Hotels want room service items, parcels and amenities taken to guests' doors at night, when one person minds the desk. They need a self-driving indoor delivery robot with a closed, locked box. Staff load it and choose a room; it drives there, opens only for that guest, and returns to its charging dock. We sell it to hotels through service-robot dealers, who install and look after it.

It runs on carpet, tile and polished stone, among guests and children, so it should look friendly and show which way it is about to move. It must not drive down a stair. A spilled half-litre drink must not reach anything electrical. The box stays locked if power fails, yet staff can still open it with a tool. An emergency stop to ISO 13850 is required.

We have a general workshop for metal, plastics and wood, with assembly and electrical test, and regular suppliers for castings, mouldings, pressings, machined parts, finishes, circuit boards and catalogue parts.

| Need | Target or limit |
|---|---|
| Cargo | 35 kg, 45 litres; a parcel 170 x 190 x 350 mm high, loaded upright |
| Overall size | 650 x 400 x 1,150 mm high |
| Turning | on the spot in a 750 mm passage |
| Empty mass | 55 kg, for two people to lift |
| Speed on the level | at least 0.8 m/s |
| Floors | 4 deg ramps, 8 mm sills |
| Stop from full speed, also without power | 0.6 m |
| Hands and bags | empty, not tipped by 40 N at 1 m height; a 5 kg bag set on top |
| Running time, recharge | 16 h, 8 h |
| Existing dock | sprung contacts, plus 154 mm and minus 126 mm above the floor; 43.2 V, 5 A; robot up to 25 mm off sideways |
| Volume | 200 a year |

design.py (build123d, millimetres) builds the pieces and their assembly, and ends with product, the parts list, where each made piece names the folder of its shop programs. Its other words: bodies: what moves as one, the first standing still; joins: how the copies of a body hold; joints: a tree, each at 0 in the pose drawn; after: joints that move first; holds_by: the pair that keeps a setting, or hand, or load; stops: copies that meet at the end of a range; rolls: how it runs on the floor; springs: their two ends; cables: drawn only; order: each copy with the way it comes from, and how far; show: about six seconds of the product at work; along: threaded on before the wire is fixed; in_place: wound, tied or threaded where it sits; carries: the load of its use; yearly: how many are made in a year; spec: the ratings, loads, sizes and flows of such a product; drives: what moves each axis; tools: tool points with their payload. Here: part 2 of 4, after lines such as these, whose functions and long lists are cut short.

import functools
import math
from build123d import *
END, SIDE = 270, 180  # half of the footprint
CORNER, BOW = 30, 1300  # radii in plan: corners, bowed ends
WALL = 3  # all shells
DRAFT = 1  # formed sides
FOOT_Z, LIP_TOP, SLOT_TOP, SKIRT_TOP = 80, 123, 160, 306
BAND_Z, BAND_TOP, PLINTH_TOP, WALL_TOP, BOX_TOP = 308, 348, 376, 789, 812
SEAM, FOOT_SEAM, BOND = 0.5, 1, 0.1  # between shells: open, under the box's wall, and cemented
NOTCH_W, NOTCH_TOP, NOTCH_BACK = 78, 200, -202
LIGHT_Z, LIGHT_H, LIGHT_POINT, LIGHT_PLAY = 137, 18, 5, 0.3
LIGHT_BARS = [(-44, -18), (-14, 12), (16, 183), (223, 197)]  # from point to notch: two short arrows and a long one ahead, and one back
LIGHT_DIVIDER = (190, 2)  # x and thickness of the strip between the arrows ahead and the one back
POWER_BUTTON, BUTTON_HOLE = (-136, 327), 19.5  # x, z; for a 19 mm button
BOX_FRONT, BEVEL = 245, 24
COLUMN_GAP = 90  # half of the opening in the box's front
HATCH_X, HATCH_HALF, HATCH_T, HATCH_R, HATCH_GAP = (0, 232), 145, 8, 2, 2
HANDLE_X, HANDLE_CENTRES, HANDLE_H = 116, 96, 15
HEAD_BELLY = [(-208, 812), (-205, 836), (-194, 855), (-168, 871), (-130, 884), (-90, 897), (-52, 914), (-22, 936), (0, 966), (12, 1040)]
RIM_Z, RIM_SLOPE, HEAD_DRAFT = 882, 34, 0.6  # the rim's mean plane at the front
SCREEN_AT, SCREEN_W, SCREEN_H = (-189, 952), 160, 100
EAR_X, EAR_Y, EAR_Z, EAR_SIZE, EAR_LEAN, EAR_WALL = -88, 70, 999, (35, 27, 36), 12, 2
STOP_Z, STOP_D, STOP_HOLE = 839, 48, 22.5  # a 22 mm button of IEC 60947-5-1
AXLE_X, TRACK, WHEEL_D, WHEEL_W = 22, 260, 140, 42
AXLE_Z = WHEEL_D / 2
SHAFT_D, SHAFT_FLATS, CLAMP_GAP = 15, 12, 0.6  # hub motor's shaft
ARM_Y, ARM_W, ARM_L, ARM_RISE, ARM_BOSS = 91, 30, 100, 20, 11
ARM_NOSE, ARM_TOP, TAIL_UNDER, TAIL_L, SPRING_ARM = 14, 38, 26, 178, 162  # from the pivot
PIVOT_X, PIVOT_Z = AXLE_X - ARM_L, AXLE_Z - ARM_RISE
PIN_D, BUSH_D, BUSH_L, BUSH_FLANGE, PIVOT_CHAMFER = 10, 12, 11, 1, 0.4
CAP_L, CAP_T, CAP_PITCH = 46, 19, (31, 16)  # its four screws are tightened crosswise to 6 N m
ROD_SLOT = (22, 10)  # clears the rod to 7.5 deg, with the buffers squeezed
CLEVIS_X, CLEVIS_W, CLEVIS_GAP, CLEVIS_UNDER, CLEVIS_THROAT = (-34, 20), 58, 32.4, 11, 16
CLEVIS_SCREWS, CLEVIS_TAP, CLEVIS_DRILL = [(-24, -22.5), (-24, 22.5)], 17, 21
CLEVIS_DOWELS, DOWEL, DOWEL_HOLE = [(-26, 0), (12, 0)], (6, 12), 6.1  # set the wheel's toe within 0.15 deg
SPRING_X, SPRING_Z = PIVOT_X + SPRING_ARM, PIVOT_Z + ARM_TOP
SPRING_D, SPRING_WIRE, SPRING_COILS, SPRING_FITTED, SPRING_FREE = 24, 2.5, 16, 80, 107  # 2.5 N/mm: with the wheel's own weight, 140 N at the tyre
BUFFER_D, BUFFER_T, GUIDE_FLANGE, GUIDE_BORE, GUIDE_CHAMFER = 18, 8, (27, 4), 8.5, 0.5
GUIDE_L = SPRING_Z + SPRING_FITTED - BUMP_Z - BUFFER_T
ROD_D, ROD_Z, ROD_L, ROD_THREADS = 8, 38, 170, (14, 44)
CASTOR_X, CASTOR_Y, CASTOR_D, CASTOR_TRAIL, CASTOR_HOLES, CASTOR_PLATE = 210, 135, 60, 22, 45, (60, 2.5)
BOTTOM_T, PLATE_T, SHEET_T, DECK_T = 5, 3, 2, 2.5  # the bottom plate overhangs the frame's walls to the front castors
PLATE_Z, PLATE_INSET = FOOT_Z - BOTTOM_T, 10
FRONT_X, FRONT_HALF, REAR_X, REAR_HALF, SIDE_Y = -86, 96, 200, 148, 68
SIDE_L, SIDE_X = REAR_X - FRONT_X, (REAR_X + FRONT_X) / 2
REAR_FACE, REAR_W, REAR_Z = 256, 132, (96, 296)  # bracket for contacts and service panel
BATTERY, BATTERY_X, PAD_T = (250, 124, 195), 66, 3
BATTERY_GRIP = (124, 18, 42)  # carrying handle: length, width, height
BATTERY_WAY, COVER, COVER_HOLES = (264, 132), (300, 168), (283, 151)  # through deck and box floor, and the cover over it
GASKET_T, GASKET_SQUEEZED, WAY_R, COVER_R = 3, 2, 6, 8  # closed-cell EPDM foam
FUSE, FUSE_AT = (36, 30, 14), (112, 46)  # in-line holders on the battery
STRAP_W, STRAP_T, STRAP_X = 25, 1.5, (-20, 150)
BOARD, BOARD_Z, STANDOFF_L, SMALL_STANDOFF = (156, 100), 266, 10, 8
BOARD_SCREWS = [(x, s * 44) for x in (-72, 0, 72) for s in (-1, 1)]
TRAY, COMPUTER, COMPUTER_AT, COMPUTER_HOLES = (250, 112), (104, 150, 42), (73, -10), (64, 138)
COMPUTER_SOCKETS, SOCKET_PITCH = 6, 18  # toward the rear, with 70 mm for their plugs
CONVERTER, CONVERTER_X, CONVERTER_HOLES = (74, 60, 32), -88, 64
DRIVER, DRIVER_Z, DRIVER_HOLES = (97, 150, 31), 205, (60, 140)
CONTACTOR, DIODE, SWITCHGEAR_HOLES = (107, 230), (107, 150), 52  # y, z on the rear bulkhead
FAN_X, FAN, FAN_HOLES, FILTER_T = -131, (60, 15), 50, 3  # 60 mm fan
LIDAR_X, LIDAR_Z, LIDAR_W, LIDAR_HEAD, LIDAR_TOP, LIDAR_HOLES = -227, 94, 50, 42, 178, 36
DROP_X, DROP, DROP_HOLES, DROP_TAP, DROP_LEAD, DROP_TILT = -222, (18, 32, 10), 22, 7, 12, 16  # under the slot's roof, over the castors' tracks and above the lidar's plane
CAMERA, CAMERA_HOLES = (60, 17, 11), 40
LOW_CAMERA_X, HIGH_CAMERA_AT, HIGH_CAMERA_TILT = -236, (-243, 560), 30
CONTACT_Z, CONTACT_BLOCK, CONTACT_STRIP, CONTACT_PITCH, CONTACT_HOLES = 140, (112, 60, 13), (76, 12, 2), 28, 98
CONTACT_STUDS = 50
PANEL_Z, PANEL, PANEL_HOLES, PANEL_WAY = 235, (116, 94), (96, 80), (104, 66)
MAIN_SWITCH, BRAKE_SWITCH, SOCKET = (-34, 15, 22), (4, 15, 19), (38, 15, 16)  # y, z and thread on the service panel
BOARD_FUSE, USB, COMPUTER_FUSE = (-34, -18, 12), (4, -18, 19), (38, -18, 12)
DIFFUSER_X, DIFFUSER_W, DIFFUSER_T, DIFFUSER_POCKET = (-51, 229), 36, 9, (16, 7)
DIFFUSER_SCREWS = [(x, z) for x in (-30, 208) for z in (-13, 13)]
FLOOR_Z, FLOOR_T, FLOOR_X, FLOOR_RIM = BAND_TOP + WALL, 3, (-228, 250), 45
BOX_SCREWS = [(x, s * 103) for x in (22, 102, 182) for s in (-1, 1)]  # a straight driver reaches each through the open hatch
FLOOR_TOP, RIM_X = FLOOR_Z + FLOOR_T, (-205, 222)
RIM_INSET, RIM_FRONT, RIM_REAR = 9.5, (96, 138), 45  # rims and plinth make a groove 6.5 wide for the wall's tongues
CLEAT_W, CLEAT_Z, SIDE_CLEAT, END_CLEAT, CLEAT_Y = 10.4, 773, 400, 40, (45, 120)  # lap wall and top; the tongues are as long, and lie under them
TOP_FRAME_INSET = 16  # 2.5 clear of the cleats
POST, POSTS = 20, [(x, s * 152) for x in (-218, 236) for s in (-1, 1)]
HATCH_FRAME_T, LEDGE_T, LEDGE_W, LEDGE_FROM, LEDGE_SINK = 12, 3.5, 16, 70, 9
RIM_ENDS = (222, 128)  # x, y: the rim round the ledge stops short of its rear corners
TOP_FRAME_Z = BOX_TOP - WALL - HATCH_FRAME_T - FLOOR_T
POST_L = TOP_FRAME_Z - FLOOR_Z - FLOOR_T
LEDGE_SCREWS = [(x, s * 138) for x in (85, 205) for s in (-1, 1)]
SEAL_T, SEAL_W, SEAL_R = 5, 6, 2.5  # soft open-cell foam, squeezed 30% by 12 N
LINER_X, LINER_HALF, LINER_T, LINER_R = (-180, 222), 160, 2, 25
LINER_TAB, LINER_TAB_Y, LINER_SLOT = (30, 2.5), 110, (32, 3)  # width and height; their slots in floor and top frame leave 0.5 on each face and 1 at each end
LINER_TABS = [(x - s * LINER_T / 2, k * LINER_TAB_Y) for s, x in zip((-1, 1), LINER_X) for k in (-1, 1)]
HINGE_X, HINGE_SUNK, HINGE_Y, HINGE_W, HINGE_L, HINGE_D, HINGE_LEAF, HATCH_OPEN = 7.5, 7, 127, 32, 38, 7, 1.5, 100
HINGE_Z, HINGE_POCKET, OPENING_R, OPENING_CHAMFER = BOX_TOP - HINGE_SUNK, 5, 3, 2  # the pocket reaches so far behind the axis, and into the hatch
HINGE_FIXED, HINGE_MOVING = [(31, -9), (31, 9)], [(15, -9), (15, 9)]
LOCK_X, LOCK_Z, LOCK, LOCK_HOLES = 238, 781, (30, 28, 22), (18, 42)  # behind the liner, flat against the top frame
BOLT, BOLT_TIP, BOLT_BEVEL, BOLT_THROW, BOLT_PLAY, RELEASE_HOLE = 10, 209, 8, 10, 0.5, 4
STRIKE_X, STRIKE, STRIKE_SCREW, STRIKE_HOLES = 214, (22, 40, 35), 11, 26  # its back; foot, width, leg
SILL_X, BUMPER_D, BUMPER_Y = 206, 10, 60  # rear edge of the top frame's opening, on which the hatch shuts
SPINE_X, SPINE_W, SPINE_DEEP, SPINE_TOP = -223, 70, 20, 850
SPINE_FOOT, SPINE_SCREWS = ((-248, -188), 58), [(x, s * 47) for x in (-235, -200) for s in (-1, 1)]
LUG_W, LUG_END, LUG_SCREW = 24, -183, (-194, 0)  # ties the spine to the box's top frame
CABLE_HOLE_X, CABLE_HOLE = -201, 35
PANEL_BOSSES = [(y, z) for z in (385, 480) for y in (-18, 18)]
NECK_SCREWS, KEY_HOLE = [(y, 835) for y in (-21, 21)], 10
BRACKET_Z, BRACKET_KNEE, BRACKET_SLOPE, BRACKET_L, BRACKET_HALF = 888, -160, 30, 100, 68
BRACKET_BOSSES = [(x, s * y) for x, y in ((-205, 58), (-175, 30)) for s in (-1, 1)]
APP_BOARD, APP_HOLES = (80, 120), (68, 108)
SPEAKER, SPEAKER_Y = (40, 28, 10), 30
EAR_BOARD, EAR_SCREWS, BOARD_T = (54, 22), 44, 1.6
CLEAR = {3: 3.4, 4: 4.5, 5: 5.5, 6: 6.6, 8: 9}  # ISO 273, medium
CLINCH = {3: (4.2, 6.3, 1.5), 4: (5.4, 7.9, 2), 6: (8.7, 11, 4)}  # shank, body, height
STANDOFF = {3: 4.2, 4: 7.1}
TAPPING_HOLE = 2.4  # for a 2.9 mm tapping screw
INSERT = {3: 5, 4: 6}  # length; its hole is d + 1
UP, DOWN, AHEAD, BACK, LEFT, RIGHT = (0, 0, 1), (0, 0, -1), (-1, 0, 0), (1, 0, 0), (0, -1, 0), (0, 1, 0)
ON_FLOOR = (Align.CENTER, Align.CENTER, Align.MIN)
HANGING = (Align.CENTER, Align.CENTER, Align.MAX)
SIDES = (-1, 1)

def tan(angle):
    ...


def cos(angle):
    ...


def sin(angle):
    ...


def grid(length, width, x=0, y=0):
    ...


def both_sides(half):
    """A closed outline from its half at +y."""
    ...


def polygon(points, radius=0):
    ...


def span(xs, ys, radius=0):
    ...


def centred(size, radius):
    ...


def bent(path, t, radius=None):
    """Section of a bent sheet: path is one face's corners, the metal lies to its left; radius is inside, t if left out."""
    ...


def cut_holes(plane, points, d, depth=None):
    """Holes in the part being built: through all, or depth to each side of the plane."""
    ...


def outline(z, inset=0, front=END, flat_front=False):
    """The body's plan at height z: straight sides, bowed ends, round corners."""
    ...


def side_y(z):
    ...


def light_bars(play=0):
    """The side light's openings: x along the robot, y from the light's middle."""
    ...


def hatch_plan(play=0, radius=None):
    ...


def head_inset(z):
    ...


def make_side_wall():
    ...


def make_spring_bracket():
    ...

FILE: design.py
def make_service_panel():
    with BuildPart() as panel:
        with BuildSketch():
            RectangleRounded(*PANEL, 5)
        extrude(amount=SHEET_T)
        cut_holes(Plane.XY, grid(*PANEL_HOLES), CLEAR[3])
        for y, z, d in (MAIN_SWITCH, BRAKE_SWITCH, SOCKET, BOARD_FUSE, USB, COMPUTER_FUSE):
            cut_holes(Plane.XY, [(y, z)], d + 0.3)
    return panel.part


STRIP_SEATS = [(0, s * CONTACT_PITCH / 2) for s in SIDES]
STRIP_STUDS = grid(CONTACT_STUDS, CONTACT_PITCH)
STRIP_SEAT, STRIP_SUNK = (CONTACT_STRIP[0] + 0.6, CONTACT_STRIP[1] + 0.6), 1
BLOCK_R, BLOCK_COUNTERBORE = 5, (9, 5)


def make_contact_block():
    t = CONTACT_BLOCK[2]
    with BuildPart() as block:
        extrude(centred(CONTACT_BLOCK, BLOCK_R), amount=t)
        with BuildSketch(Plane.XY.offset(t)):
            with Locations(STRIP_SEATS):
                SlotOverall(*STRIP_SEAT)
        extrude(amount=-STRIP_SUNK, mode=Mode.SUBTRACT)
        cut_holes(Plane.XY, STRIP_STUDS, CLEAR[4])
        with Locations([(s * CONTACT_HOLES / 2, 0, t) for s in SIDES]):
            CounterBoreHole(CLEAR[4] / 2, BLOCK_COUNTERBORE[0] / 2, BLOCK_COUNTERBORE[1])
    return block.part


def make_contact_strip():
    with BuildPart() as strip:
        with BuildSketch():
            SlotOverall(*CONTACT_STRIP[:2])
        extrude(amount=CONTACT_STRIP[2])
        cut_holes(Plane.XY, [(s * CONTACT_STUDS / 2, 0) for s in SIDES], 4)  # for M4 clinch studs
    return strip.part


# ================================================================ suspension
# Pulling adds half of its force to a tyre's load and braking takes as much away, so the tyres climb sills and ramps, and skid before a castor can lift.
CLAMP_Z, CLAMP_DEEP, CLAMP_W = ARM_RISE + CLAMP_GAP / 2, (SHAFT_FLATS - CLAMP_GAP) / 2, SHAFT_D + 0.1


def arm_profile():
    """Side view, from the pivot."""
    under = [(-ARM_NOSE, -ARM_BOSS), (28, -ARM_BOSS), (ARM_L - CAP_L / 2 - 6, CLAMP_Z), (ARM_L + CAP_L / 2 + 4, CLAMP_Z), (ARM_L + CAP_L / 2 + 16, TAIL_UNDER), (TAIL_L, TAIL_UNDER)]
    over = [(TAIL_L, ARM_TOP), (64, ARM_TOP), (24, ARM_BOSS), (-ARM_NOSE, ARM_BOSS)]
    with BuildSketch() as profile:
        add(polygon(under + over))
        fillet(profile.vertices().filter_by_position(Axis.X, -ARM_NOSE - 1, TAIL_L - 1), 10)
        fillet(profile.vertices().group_by(Axis.X)[-1], 2)
    return profile.face()


def make_swing_arm():
    with BuildPart() as arm:
        with BuildSketch(Plane.XZ):
            add(arm_profile())
            Circle(BUSH_D / 2, mode=Mode.SUBTRACT)  # H7
            with Locations((ARM_L, CLAMP_Z)):
                Rectangle(CLAMP_W, 2 * CLAMP_DEEP, mode=Mode.SUBTRACT)
        extrude(amount=ARM_W / 2, both=True)
        chamfer([e for e in arm.edges().filter_by(GeomType.CIRCLE) if abs(e.radius - BUSH_D / 2) < 0.01], PIVOT_CHAMFER)
        cut_holes(Plane.XY, grid(*CAP_PITCH, ARM_L), 6)
        with BuildSketch():
            with Locations((SPRING_ARM, 0)):
                SlotOverall(*ROD_SLOT)
        extrude(amount=ARM_TOP, mode=Mode.SUBTRACT)
    return arm.part


def cap_plan():
    return centred((CAP_L, ARM_W), 3)


def make_axle_cap():
    """Its clamping face is at z = 0."""
    with BuildPart() as cap:
        extrude(cap_plan(), amount=-CAP_T)
        Box(CLAMP_W, ARM_W, CLAMP_DEEP, align=HANGING, mode=Mode.SUBTRACT)
        cut_holes(Plane.XY, grid(*CAP_PITCH), CLEAR[6])
    return cap.part


def clevis_plan():
    return span(CLEVIS_X, (-CLEVIS_W / 2, CLEVIS_W / 2), 2)


def make_clevis():
    """A saddle over the arm; the pivot runs along y through the origin."""
    seat = Plane.XY.offset(PLATE_Z - PIVOT_Z)
    with BuildPart() as clevis:
        with BuildSketch(Plane.XY.offset(-CLEVIS_UNDER)):
            add(clevis_plan())
        extrude(amount=CLEVIS_UNDER + PLATE_Z - PIVOT_Z)
        with Locations((0, 0, CLEVIS_THROAT)):
            Box(2 * CLEVIS_W, CLEVIS_GAP, CLEVIS_THROAT + CLEVIS_UNDER, align=HANGING, mode=Mode.SUBTRACT)
        cut_holes(Plane.XZ, [(0, 0)], PIN_D)  # H7
        cut_holes(seat, CLEVIS_DOWELS, DOWEL[0])
        cut_holes(seat, CLEVIS_SCREWS, 5, CLEVIS_DRILL)
        cut_holes(seat, CLEVIS_SCREWS, 6, CLEVIS_TAP)
    return clevis.part


PIN_HEAD, PIN_SHANK, PIN_THREAD, PIN_PLAY, PIN_SLOT = (15, 4), CLEVIS_W + 0.2, 14, 0.03, 2
PIN_RELIEF, THREAD_LEAD = (6.2, 2), 0.8


def make_pivot_pin():
    """A shoulder pin, longer than the fork is wide so that its nut cannot pinch the arm; the underside of its head is at z = 0."""
    with BuildPart() as pin:
        Cylinder(PIN_HEAD[0] / 2, PIN_HEAD[1], align=HANGING)
        Cylinder((PIN_D - PIN_PLAY) / 2, PIN_SHANK, align=ON_FLOOR)
        Cylinder(4, PIN_SHANK + PIN_THREAD, align=ON_FLOOR)  # M8
        rings = pin.edges().filter_by(GeomType.CIRCLE)
        chamfer([rings.sort_by(Axis.Z)[0], rings.filter_by_position(Axis.Z, PIN_SHANK - 0.1, PIN_SHANK + 0.1).sort_by(SortBy.RADIUS)[-1]], PIVOT_CHAMFER)
        chamfer(pin.edges().sort_by(Axis.Z)[-1], THREAD_LEAD)
        add(tube(PIN_D, *PIN_RELIEF, PIN_SHANK), mode=Mode.SUBTRACT)
        with Locations((0, 0, -PIN_HEAD[1])):
            Box(2 * PIN_HEAD[0], PIN_SLOT, PIN_SLOT, align=ON_FLOOR, mode=Mode.SUBTRACT)
    return pin.part


def make_spring_rod():
    with BuildPart() as rod:
        Cylinder(ROD_D / 2, ROD_L, align=ON_FLOOR)  # M8 at both ends
        chamfer(rod.edges().filter_by(GeomType.CIRCLE), THREAD_LEAD)
    return rod.part


def make_spring_guide():
    """Upper seat of the spring, at z = 0; its sleeve carries the bump buffer."""
    with BuildPart() as guide:
        Cylinder(GUIDE_FLANGE[0] / 2, GUIDE_FLANGE[1], align=ON_FLOOR)
        Cylinder(BUFFER_D / 2, GUIDE_L, align=HANGING)
        chamfer(guide.edges().sort_by(Axis.Z)[0], GUIDE_CHAMFER)
        Hole(GUIDE_BORE / 2)
    return guide.part


def make_spring():
    return tube(SPRING_D, SPRING_D - 2 * SPRING_WIRE, SPRING_FITTED)


# ================================================================ box and hatch
COVER_PATTERN = [*grid(*COVER_HOLES), *grid(COVER_HOLES[0] // 3, COVER_HOLES[1]), *[(s * COVER_HOLES[0] / 2, 0) for s in SIDES]]
COVER_SCREWS, COVER_Z = [(BATTERY_X + x, y) for x, y in COVER_PATTERN], FLOOR_TOP + GASKET_SQUEEZED


def cut_liner_slots():
    """In the floor or top frame being built."""
    with BuildSketch() as slots:
        with Locations(LINER_TABS):
            SlotOverall(*LINER_SLOT, rotation=90)
    extrude(slots.sketch, amount=FLOOR_T, mode=Mode.SUBTRACT)


def make_box_floor():
    half, flat = SIDE - RIM_INSET, SIDE - 17
    front, rear = RIM_INSET - BOX_FRONT, END - RIM_INSET - round(RIM_REAR**2 / (2 * BOW), 1)
    with BuildPart() as floor:
        with BuildSketch():
            add(span(FLOOR_X, (-flat, flat), 3))
            add(span(SPINE_FOOT[0], (-SPINE_FOOT[1], SPINE_FOOT[1]), 4))
        extrude(amount=FLOOR_T)
        with BuildSketch(Plane.YZ.offset(RIM_X[0])):
            add(bent([(-half, FLOOR_RIM), (-half, 0), (half, 0), (half, FLOOR_RIM)], FLOOR_T, 4))
        extrude(amount=RIM_X[1] - RIM_X[0])
        with BuildSketch(Plane.XZ):
            add(bent([(FLOOR_X[1], 0), (rear, 0), (rear, FLOOR_RIM)], FLOOR_T, 4))
        extrude(amount=RIM_REAR, both=True)
        with BuildSketch(*[Plane.XZ.offset(s * sum(RIM_FRONT) / 2) for s in SIDES]):
            add(bent([(front, FLOOR_RIM), (front, 0), (FLOOR_X[0], 0)], FLOOR_T, 4))
        extrude(amount=(RIM_FRONT[1] - RIM_FRONT[0]) / 2, both=True)
        with BuildSketch():
            with Locations((BATTERY_X, 0)):
                RectangleRounded(*BATTERY_WAY, WAY_R)
        extrude(amount=FLOOR_T, mode=Mode.SUBTRACT)
        cut_liner_slots()
        cut_holes(Plane.XY, BOX_SCREWS, CLEAR[6] + 0.4)
        cut_holes(Plane.XY, POSTS, CLEAR[5])
        cut_holes(Plane.XY, SPINE_SCREWS, CLINCH[6][0])
        cut_holes(Plane.XY, COVER_SCREWS, CLINCH[4][0])
        cut_holes(Plane.XY, [(CABLE_HOLE_X, 0)], CABLE_HOLE)
    return floor.part


def make_battery_cover():
    with BuildPart() as cover:
        extrude(centred(COVER, COVER_R), amount=FLOOR_T)
        cut_holes(Plane.XY, COVER_PATTERN, CLEAR[4])
    return cover.part


def make_cover_gasket():
    with BuildPart() as gasket:
        with BuildSketch():
            RectangleRounded(*COVER, COVER_R)
            RectangleRounded(*BATTERY_WAY, WAY_R, mode=Mode.SUBTRACT)
        extrude(amount=GASKET_T)
        cut_holes(Plane.XY, COVER_PATTERN, CLEAR[4])
    return gasket.part


POST_CORE, POST_TAP = 4.2, 16


def post_section():
    """20 x 20 profile with four 6 mm slots."""
    half = [(POST / 2 + 1, 3), (8.2, 3), (8.2, 5.5), (6.6, 5.5), (4, 2.9)]
    with BuildSketch() as section:
        Rectangle(POST, POST)
        with PolarLocations(0, 4):
            add(polygon(both_sides(half)), mode=Mode.SUBTRACT)
    return section.face()


def make_post():
    with BuildPart() as post:
        extrude(post_section(), amount=POST_L, dir=UP)
        Hole(POST_CORE / 2)
        for z in (0, POST_L):
            cut_holes(Plane.XY.offset(z), [(0, 0)], 5, POST_TAP)
    return post.part


def make_liner():
    """One sheet, bent hot, with four tabs on each rim; its seam at the front is filled with MS polymer."""
    with BuildPart() as liner:
        with BuildSketch():
            add(span(LINER_X, (-LINER_HALF, LINER_HALF), LINER_R))
            add(span((LINER_X[0] + LINER_T, LINER_X[1] - LINER_T), (LINER_T - LINER_HALF, LINER_HALF - LINER_T), LINER_R - LINER_T), mode=Mode.SUBTRACT)
            with Locations((LINER_X[0], 0)):
                Rectangle(4 * LINER_T, 1, mode=Mode.SUBTRACT)
        extrude(amount=POST_L)
        with Locations([(x, y, z) for x, y in LINER_TABS for z in (0, POST_L)]):
            Box(LINER_T, LINER_TAB[0], 2 * LINER_TAB[1])
        with Locations((LINER_X[1], 0, POST_L)):  # for the lock's bolt
            Box(4 * LINER_T, BOLT + 3, TOP_FRAME_Z - LOCK_Z + BOLT / 2 + 1.5, align=HANGING, mode=Mode.SUBTRACT)
        cut_holes(Plane.YZ.offset(LINER_X[0]), [(y, z - FLOOR_TOP) for y, z in PANEL_BOSSES + CAMERA_BRACKET_SCREWS], KEY_HOLE, 2 * LINER_T)  # to reach the spine's screws
    return liner.part


def on_hinges(points):
    return [(HINGE_X + x, s * HINGE_Y + y) for s in SIDES for x, y in points]


LOCK_STUDS = grid(*LOCK_HOLES, LOCK_X)
STRIKE_SCREWS = [(STRIKE_X - STRIKE_SCREW, s * STRIKE_HOLES / 2) for s in SIDES]
HANDLE_SCREWS = [(HANDLE_X, s * HANDLE_CENTRES / 2) for s in SIDES]
LEDGE_X, LEDGE_HALF = HATCH_X[1] + HATCH_GAP - LEDGE_W, HATCH_HALF + HATCH_GAP - LEDGE_W


def make_top_frame():
    swing, tab, lock = HATCH_HALF + 3, HINGE_Y - HINGE_W / 2 - 2, STRIKE[1] / 2 + 5
    opening = [(HATCH_X[0] - 6, swing), (HINGE_X + HINGE_POCKET, swing), (HINGE_X + HINGE_POCKET, tab), (LEDGE_FROM, tab), (LEDGE_FROM, LEDGE_HALF - 2), (SILL_X, LEDGE_HALF - 2), (SILL_X, lock), (LEDGE_X, lock)]
    with BuildPart() as frame:
        with BuildSketch():
            add(Face(outline(0, TOP_FRAME_INSET, BOX_FRONT, True)))
            add(polygon(both_sides(opening), 4), mode=Mode.SUBTRACT)
            add(span((-END, HEAD_BELLY[0][0] + 4), (-COLUMN_GAP - 2, COLUMN_GAP + 2), 8), mode=Mode.SUBTRACT)
        extrude(amount=FLOOR_T, dir=UP)
        cut_liner_slots()
        cut_holes(Plane.XY, POSTS, CLEAR[5])
        cut_holes(Plane.XY, [LUG_SCREW], CLEAR[6] + 1)
        cut_holes(Plane.XY, LEDGE_SCREWS, CLINCH[4][0])
        cut_holes(Plane.XY, on_hinges(HINGE_FIXED), CLINCH[3][0])
        cut_holes(Plane.XY, LOCK_STUDS, 4)
        cut_holes(Plane.XY, on_hinges(HINGE_MOVING), 8)
    return frame.part


def hatch_frame_outline():
    """Its rear corners are cut back for the posts' screws."""
    x, y = POSTS[-1]
    corners = [(HATCH_X[0] - 30, SIDE), (x - 15, SIDE), (x - 15, y + 6.5), (x + 6.5, y - 15), (END, y - 15)]
    return (Face(outline(0, BEVEL + 2.5, BOX_FRONT, True)) & polygon(both_sides(corners))).face()


def hatch_frame_opening():
    wide = HATCH_HALF + HATCH_GAP
    return polygon(both_sides([(HATCH_X[0] - 7, wide), (LEDGE_FROM, wide), (LEDGE_FROM, LEDGE_HALF), (LEDGE_X, LEDGE_HALF)]), 6.5)


def make_hatch_frame():
    with BuildPart() as frame:
        extrude(hatch_frame_outline(), amount=HATCH_FRAME_T, dir=UP)
        extrude(hatch_frame_opening(), amount=HATCH_FRAME_T, mode=Mode.SUBTRACT)
        with BuildSketch(Plane.XY.offset(LEDGE_T)):
            add(hatch_plan(HATCH_GAP))
            add([span((RIM_ENDS[0], END), (s * RIM_ENDS[1], s * SIDE)) for s in SIDES])
        extrude(amount=HATCH_FRAME_T, mode=Mode.SUBTRACT)
        with Locations([(x, y, LEDGE_T) for x, y in LEDGE_SCREWS]):
            CounterSinkHole(CLEAR[4] / 2, LEDGE_SINK / 2, counter_sink_angle=90)
    return frame.part


def seal_corners():
    """A U under the hatch that meets the ledge; the hinge side has no seal."""
    front, rear, half = LEDGE_FROM + 6, HATCH_X[1] - 4, HATCH_HALF - 4
    return both_sides([(rear, half), (front, half), (front, half - SEAL_W), (rear - SEAL_W, half - SEAL_W)])


def make_hatch_seal():
    with BuildPart() as seal:
        extrude(polygon(seal_corners(), SEAL_R), amount=SEAL_T)
    return seal.part


HATCH_POCKET, HATCH_INSERT_DEEP = 4, INSERT[3] + 1
HATCH_INSERTS = on_hinges(HINGE_MOVING) + STRIKE_SCREWS


def hatch_pockets():
    return [span(xs, (s * 5, s * 124), 10) for xs in ((56, HANDLE_X - 10), (HANDLE_X + 10, STRIKE_X - 30)) for s in SIDES]


def hinge_pockets():
    inner = HINGE_Y - HINGE_W / 2 - 1
    return [span((HATCH_X[0] - 4, HINGE_X + HINGE_POCKET), (s * inner, s * (HATCH_HALF + 4)), 3.5) for s in SIDES]


def make_hatch():
    with BuildPart() as hatch:
        extrude(hatch_plan(), amount=HATCH_T)
        extrude(hatch_pockets(), amount=HATCH_POCKET, mode=Mode.SUBTRACT)
        extrude(hinge_pockets(), amount=HINGE_POCKET, mode=Mode.SUBTRACT)
        cut_holes(Plane.XY, HATCH_INSERTS, 4, HATCH_INSERT_DEEP)
        cut_holes(Plane.XY, HANDLE_SCREWS, CLEAR[4])
    return hatch.part


def make_lock_strike():
    """Hangs from the hatch at z = 0, with a window for the bolt"""
    foot, width, leg = STRIKE
    sill = LOCK_Z - BOLT / 2 - BOLT_PLAY - BOX_TOP + HATCH_T
    with BuildPart() as strike:
        with BuildSketch(Plane.XZ):
            add(bent([(0, -leg), (0, 0), (-foot, 0)], SHEET_T))
        extrude(amount=width / 2, both=True)
        with BuildSketch(Plane.YZ):
            add(span((-BOLT / 2 - 3, BOLT / 2 + 3), (sill, sill + BOLT + 3), 1))
        extrude(amount=-SHEET_T, mode=Mode.SUBTRACT)
        cut_holes(Plane.XY, [(x - STRIKE_X, y) for x, y in STRIKE_SCREWS], CLEAR[3])
    return strike.part


def diffuser_pocket():
    return span((LIGHT_BARS[0][0] - 1, LIGHT_BARS[-1][0] + 1), (-DIFFUSER_POCKET[0] / 2, DIFFUSER_POCKET[0] / 2), 5)


def diffuser_plan():
    return span(DIFFUSER_X, (-DIFFUSER_W / 2, DIFFUSER_W / 2), 3)


def make_diffuser():
    """Bonded to the skirt at z = 0; its bars stand in the skirt's openings."""
    with BuildPart() as diffuser:
        extrude(diffuser_plan(), amount=-DIFFUSER_T)
        extrude(light_bars(), amount=WALL)
        with BuildSketch(Plane.XY.offset(-DIFFUSER_T)):
            add(diffuser_pocket())
        extrude(amount=DIFFUSER_POCKET[1], mode=Mode.SUBTRACT)
        cut_holes(Plane.XY, DIFFUSER_SCREWS, TAPPING_HOLE)
    return diffuser.part


def make_light_divider():
    """Stands across the diffuser's pocket, from its floor to the light board."""
    with BuildPart() as divider:
        Box(LIGHT_DIVIDER[1], DIFFUSER_POCKET[0] - 0.2, DIFFUSER_POCKET[1], align=ON_FLOOR)
    return divider.part


# ================================================================ spine and head inside
CAMERA_AT = Plane((HIGH_CAMERA_AT[0], 0, HIGH_CAMERA_AT[1]), x_dir=LEFT, z_dir=(-cos(HIGH_CAMERA_TILT), 0, -sin(HIGH_CAMERA_TILT)))
WEB_X, SPINE_Z = SPINE_X - DECK_T, FLOOR_TOP + PLATE_T
CAMERA_BRACKET_SCREWS = [(s * 14, 528) for s in SIDES]
SLOPE = Plane((BRACKET_KNEE, 0, BRACKET_Z), x_dir=(cos(BRACKET_SLOPE), 0, sin(BRACKET_SLOPE)), z_dir=(-sin(BRACKET_SLOPE), 0, cos(BRACKET_SLOPE)))
APP_AT = BRACKET_L / 2 + 5


def make_spine():
    with BuildPart() as spine:
        with BuildSketch(Plane.XY.offset(SPINE_Z)):
            add(bent([(-SPINE_DEEP, -SPINE_W / 2), (0, -SPINE_W / 2), (0, SPINE_W / 2), (-SPINE_DEEP, SPINE_W / 2)], DECK_T))
        extrude(amount=SPINE_TOP - SPINE_Z)
        cut_holes(Plane.YZ, PANEL_BOSSES + NECK_SCREWS + CAMERA_BRACKET_SCREWS, CLEAR[4])
    return spine.part


def make_spine_foot():
    with BuildPart() as foot:
        with BuildSketch():
            add(span(SPINE_FOOT[0], (-SPINE_FOOT[1], SPINE_FOOT[1]), 4))
            with Locations((CABLE_HOLE_X + 10, 0)):
                SlotOverall(CABLE_HOLE + 29, CABLE_HOLE + 9, mode=Mode.SUBTRACT)
        extrude(amount=PLATE_T)
        cut_holes(Plane.XY, SPINE_SCREWS, CLEAR[6])
    return foot.part


def make_spine_lug():
    with BuildPart() as lug:
        with BuildSketch() as plan:
            add(span((SPINE_X, LUG_END), (-LUG_W / 2, LUG_W / 2)))
            fillet(plan.vertices().group_by(Axis.X)[-1], 4)
        extrude(amount=PLATE_T)
        cut_holes(Plane.XY, [LUG_SCREW], CLINCH[6][0])
    return lug.part


def make_camera_bracket():
    top = CAMERA_AT.from_local_coords((0, CAMERA[1] / 2, -CAMERA[2] / 2))
    knee = top.Z - (WEB_X - SHEET_T - top.X) / tan(HIGH_CAMERA_TILT)
    with BuildPart() as bracket:
        with BuildSketch(Plane.XZ):
            add(bent([(top.X, top.Z), (WEB_X - SHEET_T, knee), (WEB_X - SHEET_T, CAMERA_BRACKET_SCREWS[0][1] - 9)], SHEET_T))
        extrude(amount=CAMERA_HOLES / 2 + 7, both=True)
        cut_holes(Plane.YZ, CAMERA_BRACKET_SCREWS, CLINCH[4][0])
        cut_holes(CAMERA_AT, [(s * CAMERA_HOLES / 2, 0) for s in SIDES], CLEAR[3], CAMERA[2])
    return bracket.part

def make_head_bracket():
    """A tongue that slides into the spine, a shelf on the shell's bosses, and a slope for the application board."""
    end, tongue = SLOPE.from_local_coords((BRACKET_L, 0, 0)), SPINE_W / 2 - 2 * DECK_T - 0.5
    with BuildPart() as bracket:
        with BuildSketch(Plane.XZ):
            add(bent([(WEB_X, NECK_SCREWS[0][1] - 15), (WEB_X, BRACKET_Z), (BRACKET_KNEE, BRACKET_Z), (end.X, end.Z)], PLATE_T))
        extrude(amount=BRACKET_HALF, both=True)
        extrude([span((-END, WEB_X + 9), (s * tongue, s * SIDE), 2) for s in SIDES], amount=BRACKET_Z + 10, mode=Mode.SUBTRACT)
        cut_holes(Plane.YZ.offset(WEB_X), NECK_SCREWS, CLINCH[4][0], 2 * PLATE_T)
        cut_holes(Plane.XY, BRACKET_BOSSES, CLEAR[4])
        cut_holes(SLOPE, grid(*APP_HOLES, APP_AT), STANDOFF[3], 2 * PLATE_T)
    return bracket.part


# ================================================================ boards
PLUGS = {  # on the power board
    "supply": (69, 22), "head": (-57, 42), "stop": (-38, 42), "lock": (-20, 42), "power button": (13, 42), "computer": (26, 42), "driver": (41, 42), "battery": (56, 42),
    "lidar": (-60, -42), "fan": (-49, -42), "left drop": (-36, -42), "right drop": (-22, -42), "left light": (12, -42), "right light": (23, -42), "contactor": (35, -42), "converter": (46, -42), "charge": (58, -42),
}
LIGHT_PLUG = (121, -4)


def bare_board(shape, holes, d):
    with BuildPart() as board:
        extrude(shape, amount=BOARD_T)
        cut_holes(Plane.XY, holes, d)
    return board.part


def make_power_board():
    return bare_board(centred(BOARD, 3), BOARD_SCREWS, 4.3)


def make_light_board():
    return bare_board(diffuser_plan(), DIFFUSER_SCREWS, 3.2)


def make_ear_board():
    return bare_board(centred(EAR_BOARD, 3), [(s * EAR_SCREWS / 2, 0) for s in SIDES], 3.2)


# ================================================================ bought units
def tube(outer, bore, length, z=0):
    with BuildPart() as part:
        with BuildSketch(Plane.XY.offset(z)):
            Circle(outer / 2)
            Circle(bore / 2, mode=Mode.SUBTRACT)
        extrude(amount=length)
    return part.part


def turned(*corners):
    """A round part from the corners (radius, z) of its half section."""
    with BuildPart() as part:
        with BuildSketch(Plane.XZ):
            add(polygon(corners))
        revolve(axis=Axis.Z)
    return part.part


# The hub motor's axis is z, pointing outward
TEETH, POLES, STACK, AIR_GAP_R = 27, 30, (-9, 7), 50
SHAFT_END, SHAFT_SHOULDER = ARM_Y - ARM_W / 2 - TRACK / 2, ARM_Y + ARM_W / 2 - TRACK / 2
RIM_R, HALF_W, BEARINGS_AT = 56, WHEEL_W / 2, (-20, 8)
BRAKE_R, BRAKE_Z, BRAKE_GAP, LINING, LINING_Z = 30, -4, 0.2, (92, 72, 1.5), 15.5


def coil_slots():
    with BuildSketch(Plane.XY.offset(STACK[0])) as slots:
        with PolarLocations(0, TEETH):
            add(polygon(both_sides([(35, 1.8), (47, 3.2)])))
    return slots.sketch


def make_motor_stator():
    low, high = STACK
    with BuildPart() as stator:
        add(turned((0, SHAFT_END), (SHAFT_D / 2, SHAFT_END), (SHAFT_D / 2, SHAFT_SHOULDER), (8.5, SHAFT_SHOULDER), (8.5, -10), (11, -10), (11, low), (AIR_GAP_R - 0.5, low), (AIR_GAP_R - 0.5, high), (BRAKE_R, high), (BRAKE_R, BRAKE_Z), (11, BRAKE_Z), (11, 8), (8.5, 8), (8.5, 18), (0, 18)))
        extrude(coil_slots(), amount=high - low, mode=Mode.SUBTRACT)
        with Locations([(0, s * (SHAFT_FLATS / 2 + 2), SHAFT_END) for s in SIDES]):
            Box(SHAFT_D, 4, SHAFT_SHOULDER - SHAFT_END, align=ON_FLOOR, mode=Mode.SUBTRACT)
        cut_holes(Plane.XY.offset(SHAFT_END), [(0, 0)], 8, -SHAFT_END - 5)
    return stator.part


def make_motor_winding():
    low, high = STACK
    with BuildPart() as winding:
        extrude(coil_slots(), amount=high - low)
        add([tube(96, 68, 5, z) for z in (low - 5, high)])
    return winding.part


def make_motor_encoder():
    return tube(64, 46, BOARD_T, STACK[0] - BOARD_T)


def make_motor_brake():
    r, face = LINING[0] / 2, LINING_Z - BRAKE_GAP
    return turned((11, BRAKE_Z), (BRAKE_R, BRAKE_Z), (BRAKE_R, STACK[1]), (33, STACK[1]), (33, 13), (r, 13), (r, face), (22, face), (22, STACK[1]), (11, STACK[1]))


def make_motor_lining():
    return tube(*LINING, LINING_Z)


def make_motor_can():
    with BuildPart() as can:
        add(turned((0, 19), (15, 19), (15, 18), (17.5, 18), (17.5, 8), (21, 8), (21, 17), (53, 17), (53, -18), (RIM_R, -18), (RIM_R, HALF_W), (48, HALF_W), (46, 19), (24, 19), (22, HALF_W), (0, HALF_W)))
    return can.part


def make_motor_magnets():
    with BuildPart() as magnets:
        add(tube(106, 2 * AIR_GAP_R, STACK[1] - STACK[0], STACK[0]))
        with PolarLocations(AIR_GAP_R, POLES):
            Box(4, 1, 2 * HALF_W, mode=Mode.SUBTRACT)
    return magnets.part


def make_motor_cover():
    with BuildPart() as cover:
        add(turned((9, -HALF_W - 1), (20, -HALF_W - 1), (21, -HALF_W), (RIM_R, -HALF_W), (RIM_R, -18), (21, -18), (21, -10), (17.5, -10), (17.5, -20), (15, -20), (15, -20.5), (9, -20.5)))
        with Locations((0, 0, -HALF_W)):
            with PolarLocations(RIM_R - 3.5, 6):
                Cylinder(2.5, 1.2, align=HANGING)
    return cover.part


def make_tyre():
    r = WHEEL_D / 2
    with BuildPart() as tyre:
        with BuildSketch(Plane.XZ) as section:
            add(span((RIM_R, r), (-HALF_W, HALF_W)))
            fillet(section.vertices().group_by(Axis.X)[-1], 7)
            with Locations([(r, s * 6) for s in SIDES]):
                Rectangle(3, 2, mode=Mode.SUBTRACT)
        revolve(axis=Axis.Z)
    return tyre.part


def make_bearing_inner():
    return tube(22.8, 17, 10)  # 6003


def make_bearing_outer():
    return tube(35, 22.9, 10)


# The castor's origin is on the floor under its swivel
RACE_Z, FORK_HALF, CASTOR_W, CASTOR_AXLE = PLATE_Z - 8, 15, 22, 8


def castor_race(top):
    """The upper race, and the king pin on which the fork hangs."""
    return turned((0, RACE_Z - 5.1), (11, RACE_Z - 5.1), (11, RACE_Z - 3.1), (6, RACE_Z - 3.1), (6, RACE_Z), (21, RACE_Z), (21, top), (0, top))


def make_castor_plate():
    side, t = CASTOR_PLATE
    with BuildPart() as plate:
        with BuildSketch(Plane.XY.offset(PLATE_Z)):
            RectangleRounded(side, side, 6)
        extrude(amount=-t)
        add(castor_race(PLATE_Z - t))
        cut_holes(Plane.XY, grid(CASTOR_HOLES, CASTOR_HOLES), CLEAR[6])
    return plate.part


def make_castor_fork():
    r, top = CASTOR_D / 2, RACE_Z - 0.05
    with BuildPart() as fork:
        with BuildSketch(Plane.XZ):
            add(polygon([(-17, top), (-17, top - 10), (CASTOR_TRAIL - 6, r - 8), (CASTOR_TRAIL + 9, r - 8), (CASTOR_TRAIL + 9, r + 8), (17, top)], 1))
        extrude(amount=FORK_HALF, both=True)
        with Locations((0, 0, top - 3)):
            Box(100, 2 * FORK_HALF - 5, 100, align=HANGING, mode=Mode.SUBTRACT)
        with Locations((0, 0, top)):
            Cylinder(22, 3, align=HANGING)
        with Locations((CASTOR_TRAIL, 0, r)):
            Cylinder(CASTOR_AXLE / 2, 2 * FORK_HALF + 3, rotation=(90, 0, 0))
        cut_holes(Plane.XY.offset(top), [(0, 0)], 12.1, 4)
    return fork.part


def make_castor_wheel():
    r, half, hub = CASTOR_D / 2, CASTOR_W / 2, FORK_HALF - 2.6
    with BuildPart() as wheel:
        add(turned((CASTOR_AXLE / 2 + 0.05, -hub), (8, -hub), (9, 3 - half), (r - 9, 3 - half), (r - 8, -half), (r, -half), (r, half), (r - 8, half), (r - 9, half - 3), (9, half - 3), (8, hub), (CASTOR_AXLE / 2 + 0.05, hub)))
        fillet(wheel.edges().filter_by(GeomType.CIRCLE).group_by(SortBy.RADIUS)[-1], 5)
    return wheel.part


def make_bush():
    return turned((PIN_D / 2, -BUSH_L), (BUSH_D / 2, -BUSH_L), (BUSH_D / 2, 0), (9, 0), (9, BUSH_FLANGE), (PIN_D / 2, BUSH_FLANGE))


def make_buffer():
    return tube(BUFFER_D, ROD_D - 0.3, BUFFER_T)


def make_grommet(hole, sheet):
    r = hole / 2
    return turned((r - 1.5, -1.5), (r + 2.5, -1.5), (r + 2.5, 0), (r, 0), (r, sheet), (r + 2.5, sheet), (r + 2.5, sheet + 1.5), (r - 1.5, sheet + 1.5))


def make_battery():
    """With a carrying handle over its middle, and a keyed socket for power and data."""
    length, width, high = BATTERY_GRIP
    with BuildPart() as pack:
        with BuildSketch(Plane.XZ):
            with Locations((0, BATTERY[2])):
                RectangleRounded(length, 2 * high, 16)
                RectangleRounded(length - 20, 2 * high - 20, 6, mode=Mode.SUBTRACT)
        extrude(amount=width / 2, both=True)
        with BuildSketch():
            RectangleRounded(*BATTERY[:2], 6)
        extrude(amount=BATTERY[2])
        with Locations((BATTERY[0] / 2 - 16, 0, BATTERY[2])):
            Box(18, 40, 10, align=ON_FLOOR)
    return pack.part


def make_strap():
    half, top = BATTERY[1] / 2, BOTTOM_T + SHEET_T + PAD_T + BATTERY[2]
    with BuildPart() as strap:
        with BuildSketch(Plane.YZ):
            add(span((-half - STRAP_T, half + STRAP_T), (-STRAP_T, top + STRAP_T), STRAP_T))
            add(span((-half, half), (0, top)), mode=Mode.SUBTRACT)
        extrude(amount=STRAP_W / 2, both=True)
    return strap.part


def flanged_case(flange, case, holes, d, t=3, fins=0, plugs=()):
    """A case on a mounting flange, with cooling fins on top and sockets (x, y, length, width) at its sides."""
    with BuildPart() as unit:
        extrude(centred(flange, 3), amount=t)
        extrude(centred(case, 2), amount=case[2])
        if fins:
            with Locations((0, 0, case[2])):
                with GridLocations((case[0] - 6) / fins, 0, fins, 1):
                    Box(case[0] / fins / 2, case[1], 6, align=HANGING, mode=Mode.SUBTRACT)
        for x, y, length, width in plugs:
            with Locations((x, y, case[2] / 2)):
                Box(length, width, 10)
        cut_holes(Plane.XY, holes, d)
    return unit.part


def make_computer():
    """Sockets for supply, bus, Ethernet and three USB leads on one side, for the antennas on the other."""
    width, length, high = COMPUTER
    sockets = [(-width / 2, (k - (COMPUTER_SOCKETS - 1) / 2) * SOCKET_PITCH, 6, 15) for k in range(COMPUTER_SOCKETS)]
    return flanged_case(COMPUTER, (width, length - 24, high), grid(*COMPUTER_HOLES), CLEAR[3], 2, 10, sockets + [(width / 2, y, 10, 8) for y in (36, 52)])


def make_converter():
    return flanged_case(CONVERTER, (CONVERTER_HOLES - 12, *CONVERTER[1:]), [(s * CONVERTER_HOLES / 2, 0) for s in SIDES], CLEAR[4], 3, 6, [(0, CONVERTER[1] / 2, 30, 10)])


def make_driver():
    """Each motor has a socket for phases and brake, and one for its sensors."""
    width, length, high = DRIVER
    return flanged_case(DRIVER, (width, length - 22, high), grid(*DRIVER_HOLES), CLEAR[4], 3, 10, [(s * width / 2, y, 10, size) for s in SIDES for y, size in ((-38, 20), (-16, 16), (38, 34))])


def make_switchgear(width, high):
    """Contactor or diode module on two ears, with a terminal at each side."""
    return flanged_case((width - 8, SWITCHGEAR_HOLES + 12), (width, SWITCHGEAR_HOLES - 12, high), [(0, s * SWITCHGEAR_HOLES / 2) for s in SIDES], CLEAR[4], 3, 0, [(s * width / 2, 0, 8, 24) for s in SIDES])


def make_fuse_holder():
    with BuildPart() as holder:
        extrude(centred(FUSE, 3), amount=FUSE[2])
        fillet(holder.edges().group_by(Axis.Z)[-1], 2)
    return holder.part


def make_fan():
    side, t = FAN
    with BuildPart() as fan:
        extrude(centred((side, side), 4), amount=t)
        Hole(side / 2 - 1.5)
        Cylinder(13, t - 1, align=ON_FLOOR)
        for turn in (0, 90):
            Box(side - 2, 3, 2, rotation=(0, 0, turn), align=ON_FLOOR)
        with Locations((0, 0, t / 2 + 1)):
            with PolarLocations(19, 7):
                Box(15, 13, 1, rotation=(35, 0, 0))
        cut_holes(Plane.XY, grid(FAN_HOLES, FAN_HOLES), CLEAR[4])
    return fan.part


def make_fan_filter():
    with BuildPart() as frame:
        extrude(centred((FAN[0], FAN[0]), 4), amount=FILTER_T)
        with GridLocations(FAN[0] / 2 - 2, FAN[0] / 2 - 2, 2, 2):
            Box(FAN[0] / 2 - 4, FAN[0] / 2 - 4, FILTER_T, align=ON_FLOOR, mode=Mode.SUBTRACT)
    return frame.part


def make_lidar():
    base = LIP_TOP - LIDAR_Z + 1
    with BuildPart() as lidar:
        extrude(centred((LIDAR_W, LIDAR_W), 3), amount=base)
        Cylinder(LIDAR_HEAD / 2, LIDAR_TOP - LIDAR_Z, align=ON_FLOOR)
        fillet(lidar.edges().sort_by(Axis.Z)[-1], 3)
        cut_holes(Plane.XY, grid(LIDAR_HOLES, LIDAR_HOLES), 3, 8)
    return lidar.part


CAMERA_TAP = 6


def make_camera():
    """It looks along +z, and has two M3 holes in its back and two in its top."""
    width, high, deep = CAMERA
    with BuildPart() as camera:
        extrude(centred(CAMERA, 3), amount=deep / 2, both=True)
        cut_holes(Plane.XY.offset(deep / 2), [(x, 0) for x in (-20, -7, 7, 20)], 7, 0.5)
        cut_holes(Plane.XY.offset(-deep / 2), [(s * CAMERA_HOLES / 2, 0) for s in SIDES], 3, CAMERA_TAP)
        cut_holes(Plane.XZ.offset(-high / 2), [(s * CAMERA_HOLES / 2, 0) for s in SIDES], 3, CAMERA_TAP)
    return camera.part


def make_drop_sensor():
    """It hangs from z = 0 by two M3 holes, and looks ahead and down out of its slanted face."""
    deep, width, high = DROP
    lenses = Plane((high / 2 * tan(DROP_TILT) - deep / 2, 0, -high / 2), x_dir=LEFT, z_dir=(-cos(DROP_TILT), 0, -sin(DROP_TILT)))
    with BuildPart() as sensor:
        with BuildSketch(Plane.XZ):
            add(polygon([(-deep / 2, 0), (deep / 2, 0), (deep / 2, -high), (high * tan(DROP_TILT) - deep / 2, -high)]))
        extrude(amount=width / 2, both=True)
        cut_holes(lenses, [(s * 5, 0) for s in SIDES], 6, 0.5)
        cut_holes(Plane.XY, [(0, s * DROP_HOLES / 2) for s in SIDES], 3, DROP_TAP)
    return sensor.part


def make_screen():
    with BuildPart() as screen:
        Box(SCREEN_W, SCREEN_H, WALL, align=HANGING)
        with Locations((0, 0, -WALL)):
            Box(SCREEN_W + 14, SCREEN_H + 14, 5, align=HANGING)
    return screen.part


def make_application_board():
    with BuildPart() as board:
        add(bare_board(centred(APP_BOARD, 3), grid(*APP_HOLES), 3.2))
        Box(30, 30, 9, align=ON_FLOOR)
        with Locations([(s * (APP_BOARD[0] / 2 - 5), y) for s in SIDES for y in (-30, 0, 30)]):
            Box(8, 18, 7, align=ON_FLOOR)
    return board.part


def make_speaker():
    with BuildPart() as speaker:
        extrude(centred(SPEAKER, 4), amount=SPEAKER[2])
        cut_holes(Plane.XY.offset(SPEAKER[2]), [(0, 0)], SPEAKER[1] - 4, 1)
    return speaker.part


def make_antenna():
    with BuildPart() as antenna:
        extrude(centred((50, 16), 2), amount=0.6)
    return antenna.part


PANEL_THREAD = 12


def panel_part(thread, bezel, high, length, well=None):
    """A button, switch or socket for a round hole; the panel's face is at z = 0."""
    with BuildPart() as part:
        Cylinder(thread / 2, length, align=HANGING)
        Cylinder(bezel / 2, high, align=ON_FLOOR)
        chamfer(part.edges().sort_by(Axis.Z)[-1], high / 3)
        if well:
            cut_holes(Plane.XY.offset(high), [(0, 0)], *well)
    return part.part


def make_stop_button():
    return panel_part(22, STOP_D, 3, 32, (30, 2))


def make_stop_cap():
    with BuildPart() as cap:
        with Locations((0, 0, 1)):
            Cylinder(14.5, 6, align=ON_FLOOR)
        fillet(cap.edges().sort_by(Axis.Z)[-1], 4)
    return cap.part


def make_power_button():
    with BuildPart() as button:
        add(panel_part(19, 24, 0.9, 18))
        add([tube(d, d - 2, 1, 0.4) for d in (16, 8)], mode=Mode.SUBTRACT)
    return button.part


def make_main_switch():
    with BuildPart() as switch:
        add(panel_part(MAIN_SWITCH[2], 30, 3, 40))
        Box(6, 24, 10, align=ON_FLOOR)
    return switch.part


def make_brake_switch():
    with BuildPart() as switch:
        add(panel_part(BRAKE_SWITCH[2], 24, 3, 36))
        Box(5, 18, 10, align=ON_FLOOR)
    return switch.part


def make_panel_fuse():
    """Its cap has a slot for a coin, and brings the fuse out with it."""
    with BuildPart() as holder:
        add(panel_part(BOARD_FUSE[2], 16, 6, 28))
        with Locations((0, 0, 6)):
            Box(10, 2, 2, align=HANGING, mode=Mode.SUBTRACT)
    return holder.part


def make_charge_socket():
    return panel_part(SOCKET[2], 20, 5, 22, (12, 9))


def make_usb_socket():
    with BuildPart() as socket:
        add(panel_part(USB[2], 23, 2, 24))
        Box(12.5, 5, 18, mode=Mode.SUBTRACT)
    return socket.part


def make_handle():
    half, bar = HANDLE_CENTRES / 2 + 5, 4
    with BuildPart() as handle:
        with BuildSketch(Plane.YZ) as side:
            add(span((-half, half), (0, HANDLE_H)))
            fillet(side.vertices().group_by(Axis.Y)[-1], 6)
            add(span((10 - half, half - 10), (-10, HANDLE_H - bar), 4), mode=Mode.SUBTRACT)
        extrude(amount=5, both=True)
        cut_holes(Plane.XY, [(0, s * HANDLE_CENTRES / 2) for s in SIDES], 4, 9)
    return handle.part


LEAF_TOP, LEAF_SEAT, LEAF_L = BOX_TOP - HATCH_T - HINGE_Z, TOP_FRAME_Z + FLOOR_T - HINGE_Z, 22


def make_hinge_moving():
    r = HINGE_D / 2
    with BuildPart() as leaf:
        with BuildSketch(Plane.XY.offset(LEAF_TOP)):
            add(span((-HINGE_X, LEAF_L), (-HINGE_W / 2, HINGE_W / 2)))
            add(span((-2 * HINGE_X, r + 0.8), (-HINGE_W / 4 - 0.2, HINGE_W / 4 + 0.2)), mode=Mode.SUBTRACT)
        extrude(amount=-HINGE_LEAF)
        with Locations([(0, s * (3 * HINGE_W / 8 + 0.1), 0) for s in SIDES]):
            Cylinder(r, HINGE_W / 4 - 0.2, rotation=(90, 0, 0))
        Cylinder(2, HINGE_W, rotation=(90, 0, 0))
        cut_holes(Plane.XY, HINGE_MOVING, CLEAR[3])
    return leaf.part


def make_hinge_fixed():
    """Cranked up to its knuckle; a bar along its front edge stops the other leaf's tails."""
    r, back = HINGE_D / 2, 8
    stop = [Vector(x, LEAF_TOP - HINGE_LEAF).rotate(Axis.Z, HATCH_OPEN) for x in (-4.5, -HINGE_X)]
    with BuildPart() as leaf:
        with BuildSketch(Plane.XZ):
            add(span((back, HINGE_L), (LEAF_SEAT, LEAF_SEAT + HINGE_LEAF)))
            add(polygon([*stop, (stop[1].X, LEAF_SEAT), (back, LEAF_SEAT), (back, stop[0].Y)]))
        extrude(amount=HINGE_W / 2, both=True)
        with BuildSketch(Plane.XZ):
            add(polygon([(-1, -2), (2, -2), (back, stop[0].Y), (back, LEAF_SEAT), (stop[1].X, LEAF_SEAT)]))
            Circle(r - 0.1)
        extrude(amount=HINGE_W / 4, both=True)
        cut_holes(Plane.XZ, [(0, 0)], 4)
        cut_holes(Plane.XY, HINGE_FIXED, CLEAR[3])
        cut_holes(Plane.XY, HINGE_MOVING, 7)
    return leaf.part


# The lock's origin is the middle of its case, on the bolt's axis. A spring inside shoots the bolt toward -x, and the solenoid draws it
LOCK_SEAT, LOCK_CAP, BOLT_COLLAR, BOLT_TAIL = TOP_FRAME_Z - LOCK_Z, 2, (14, 2), 6
COLLAR_X = LOCK_CAP - LOCK[0] / 2


def bolt_body(play=0, throw=0):
    """The bolt with its collar and tail; with play and throw, its room in the case."""
    side, t = BOLT_COLLAR
    with BuildPart() as bolt:
        for size, length in ((BOLT, BOLT_TIP - LOCK_X - COLLAR_X), (side, t + throw)):
            with BuildSketch(Plane.YZ.offset(COLLAR_X)):
                Rectangle(size + play, size + play)
            extrude(amount=length)
        with BuildSketch(Plane.YZ.offset(COLLAR_X)):
            Circle((BOLT_TAIL + play) / 2)
        extrude(amount=LOCK[0])
    return bolt.part


def make_lock_case():
    with BuildPart() as case:
        Box(*LOCK)
        with BuildSketch(Plane.XY.offset(LOCK_SEAT)):
            RectangleRounded(LOCK[0], LOCK_HOLES[1] + 12, 2)
        extrude(amount=-SHEET_T)
        add(bolt_body(0.1, BOLT_THROW), mode=Mode.SUBTRACT)
        cut_holes(Plane.XY, grid(*LOCK_HOLES), CLEAR[4])
    return case.part


def make_lock_bolt():
    """Its bevel lets the strike push it back; its tail is tapped M3 for the service rod."""
    tip = BOLT_TIP - LOCK_X
    with BuildPart() as bolt:
        add(bolt_body())
        with BuildSketch(Plane.XZ):
            add(polygon([(tip, 1 - BOLT / 2), (tip + BOLT_BEVEL, BOLT / 2), (tip, BOLT / 2)]))
        extrude(amount=BOLT, both=True, mode=Mode.SUBTRACT)
        cut_holes(Plane.YZ.offset(COLLAR_X + LOCK[0]), [(0, 0)], 3, 6)
    return bolt.part


def make_hatch_bumper():
    r, high = BUMPER_D / 2, HINGE_D
    with BuildPart() as bumper:
        Cone(0.84 * r, r, high, align=HANGING)
    return bumper.part


def make_liner_plug():
    r = KEY_HOLE / 2
    return turned((0, -1.5), (r + 1, -1.5), (r + 1, 0), (r, 0), (r, LINER_T), (r + 2.5, LINER_T), (r + 1.5, LINER_T + 1.2), (0, LINER_T + 1.2))


# ================================================================ fasteners
KEY = {3: 2, 4: 2.5, 5: 3, 6: 4}


def hexagon(across, z, length):
    return Solid.extrude(polygon([Vector(across / 2 / cos(30), 0, z).rotate(Axis.Z, 60 * k) for k in range(6)]), (0, 0, length))


def screw(head, d, length, key):
    """head: the corners of its half section, from the shank outward and up."""
    top = head[-1][1]
    with BuildPart() as part:
        add(turned((0, -length), (0.4 * d, -length), (d / 2, 0.1 * d - length), *head, (0, top)))
        add(hexagon(key, top, -0.4 * d), mode=Mode.SUBTRACT)
    return part.part


@functools.cache
def button_screw(d, length):  # ISO 7380
    r, k = {3: (2.85, 1.65), 4: (3.8, 2.2), 5: (4.75, 2.75), 6: (5.25, 3.3)}[d]
    return screw([(d / 2, 0), (r, 0), (r, 0.15 * k), (0.85 * r, 0.55 * k), (0.5 * r, k)], d, length, KEY[d])


@functools.cache
def cap_screw(d, length):  # ISO 4762
    r, key = {4: (3.5, 3), 6: (5, 5)}[d]
    return screw([(d / 2, 0), (r, 0), (r, 0.9 * d), (0.9 * r, d)], d, length, key)


@functools.cache
def sunk_screw(d, length):  # ISO 10642
    return screw([(d / 2, -0.62 * d), (1.12 * d, 0)], d, length, KEY[d])


@functools.cache
def tapping_screw(length):
    return screw([(1.45, 0), (2.75, 0), (2.75, 1.3), (1.8, 2.4)], 2.9, length, 2)


@functools.cache
def nut(d, across, high, collar=0):
    with BuildPart() as part:
        add(hexagon(across, 0, high))
        Cylinder(0.45 * across, high + collar, align=ON_FLOOR)
        Hole(d / 2)
    return part.part


@functools.cache
def clinch_nut(d):
    shank, body, high = CLINCH[d]
    return turned((d / 2, -0.9), (shank / 2, -0.9), (shank / 2, 0), (body / 2, 0), (body / 2, high), (d / 2, high))


@functools.cache
def insert(d):
    return tube(d + 1, d, -INSERT[d])


def stud(d, length):
    return turned((0, 0), (d / 2, 0), (d / 2, length - 0.5), (d / 2 - 0.5, length), (0, length))


def make_dowel():  # ISO 2338
    with BuildPart() as dowel:
        Cylinder(DOWEL[0] / 2, DOWEL[1], align=ON_FLOOR)
        chamfer(dowel.edges().filter_by(GeomType.CIRCLE), DOWEL[0] / 10)
    return dowel.part


SPACER_L, SPACER_STUD, SPACER_TAP = LIP_TOP - WALL - FOOT_Z, 6, 10


def make_spacer():
    with BuildPart() as spacer:
        add(hexagon(8, 0, SPACER_L))
        Cylinder(2, SPACER_STUD, align=HANGING)
        cut_holes(Plane.XY.offset(SPACER_L), [(0, 0)], 4, SPACER_TAP)
    return spacer.part


# ================================================================ places
def on(plane, points, z=0, way=1):
    """Places at points of a plane, z above it, along its normal or (way = -1) against it."""
    return [plane.location * Pos(*p, z) * Rot(0 if way > 0 else 180, 0, 0) for p in points]


def level(z):
    return Plane.XY.offset(z)


def sideways(x, y, z, s):
    """A place whose z axis points out of side s."""
    return Plane((x, s * y, z), x_dir=BACK, z_dir=(0, s, 0)).location


def tilted_side(x, y, z, s, draft):
    return Plane((x, s * y, z), x_dir=BACK, z_dir=(0, s * cos(draft), sin(draft)))


LEFT_WALL = Plane((SIDE_X, -SIDE_Y, BOARD_Z), x_dir=BACK, z_dir=LEFT)
RIGHT_WALL = Plane((SIDE_X, SIDE_Y, BOARD_Z), x_dir=AHEAD, z_dir=RIGHT)
POWER_BOARD, TRAY_AT = LEFT_WALL.offset(STANDOFF_L), RIGHT_WALL.offset(STANDOFF_L)
FRONT_WALL = Plane((FRONT_X - SHEET_T, 0, DRIVER_Z), x_dir=LEFT, z_dir=AHEAD)
REAR_WALL, REAR_AT = Plane.YZ.offset(REAR_X + SHEET_T), Plane.YZ.offset(REAR_FACE)
BLOCK_AT, PANEL_AT = (Plane((REAR_FACE, 0, z), x_dir=RIGHT, z_dir=BACK) for z in (CONTACT_Z, PANEL_Z))
SPINE_AT = Plane.YZ.offset(SPINE_X)
LIGHTS = [tilted_side(0, side_y(LIGHT_Z) - WALL, LIGHT_Z, s, -DRAFT) for s in SIDES]
ANTENNA_AT = (-150, 270)  # x, z inside the skirt
BUTTON_AT = tilted_side(POWER_BUTTON[0], SIDE - (POWER_BUTTON[1] - BAND_Z) * tan(DRAFT), POWER_BUTTON[1], -1, DRAFT)
STOP_AT = Plane((-END + head_inset(STOP_Z), 0, STOP_Z), x_dir=LEFT, z_dir=(-cos(HEAD_DRAFT), 0, -sin(HEAD_DRAFT)))
LOW_CAMERA = Plane((LOW_CAMERA_X, 0, NOTCH_TOP - CAMERA[1] / 2), x_dir=LEFT, z_dir=AHEAD)
WHEELS = [sideways(AXLE_X, TRACK / 2, AXLE_Z, s) for s in SIDES]
PIVOTS = [(PIVOT_X, s * ARM_Y) for s in SIDES]
RODS = [(SPRING_X, s * ARM_Y) for s in SIDES]
EARS = [(EAR_X, s * EAR_Y) for s in SIDES]
HINGES = [(HINGE_X, s * HINGE_Y) for s in SIDES]
SIDE_CLEATS = [Location((0, s * SIDE, 0), 90 + 90 * s) for s in SIDES]
END_CLEATS = [
    *[Location((-BOX_FRONT, s * CLEAT_Y[1], 0), -90) for s in SIDES],
    *[Pos(END - BOW, 0) * Rot(0, 0, s * math.degrees(y / BOW)) * Location((BOW - BOND, 0, 0), 90) for y in CLEAT_Y for s in SIDES],
]
CAP_Z, SEAT_Z, NUT_M8 = AXLE_Z - CLAMP_GAP / 2, SPRING_Z + SPRING_FITTED, 6.8
FRAME_TOP, HATCH_Z, BATTERY_Z = TOP_FRAME_Z + FLOOR_T, BOX_TOP - HATCH_T, FOOT_Z + SHEET_T + PAD_T

if __name__ == "__main__":
    side_wall, spring_bracket, lock_nut, m8_washer = make_side_wall(), make_spring_bracket(), nut(8, 13, NUT_M8, 2.4), tube(16, 8.4, 1.6)
    arm, cap, clevis, pin, rod, guide, spring = make_swing_arm(), make_axle_cap(), make_clevis(), make_pivot_pin(), make_spring_rod(), make_spring_guide(), make_spring()
    bush, buffer, inner_ring, outer_ring, tyre = make_bush(), make_buffer(), make_bearing_inner(), make_bearing_outer(), make_tyre()
    stator, winding, encoder, can, magnets, cover = make_motor_stator(), make_motor_winding(), make_motor_encoder(), make_motor_can(), make_motor_magnets(), make_motor_cover()
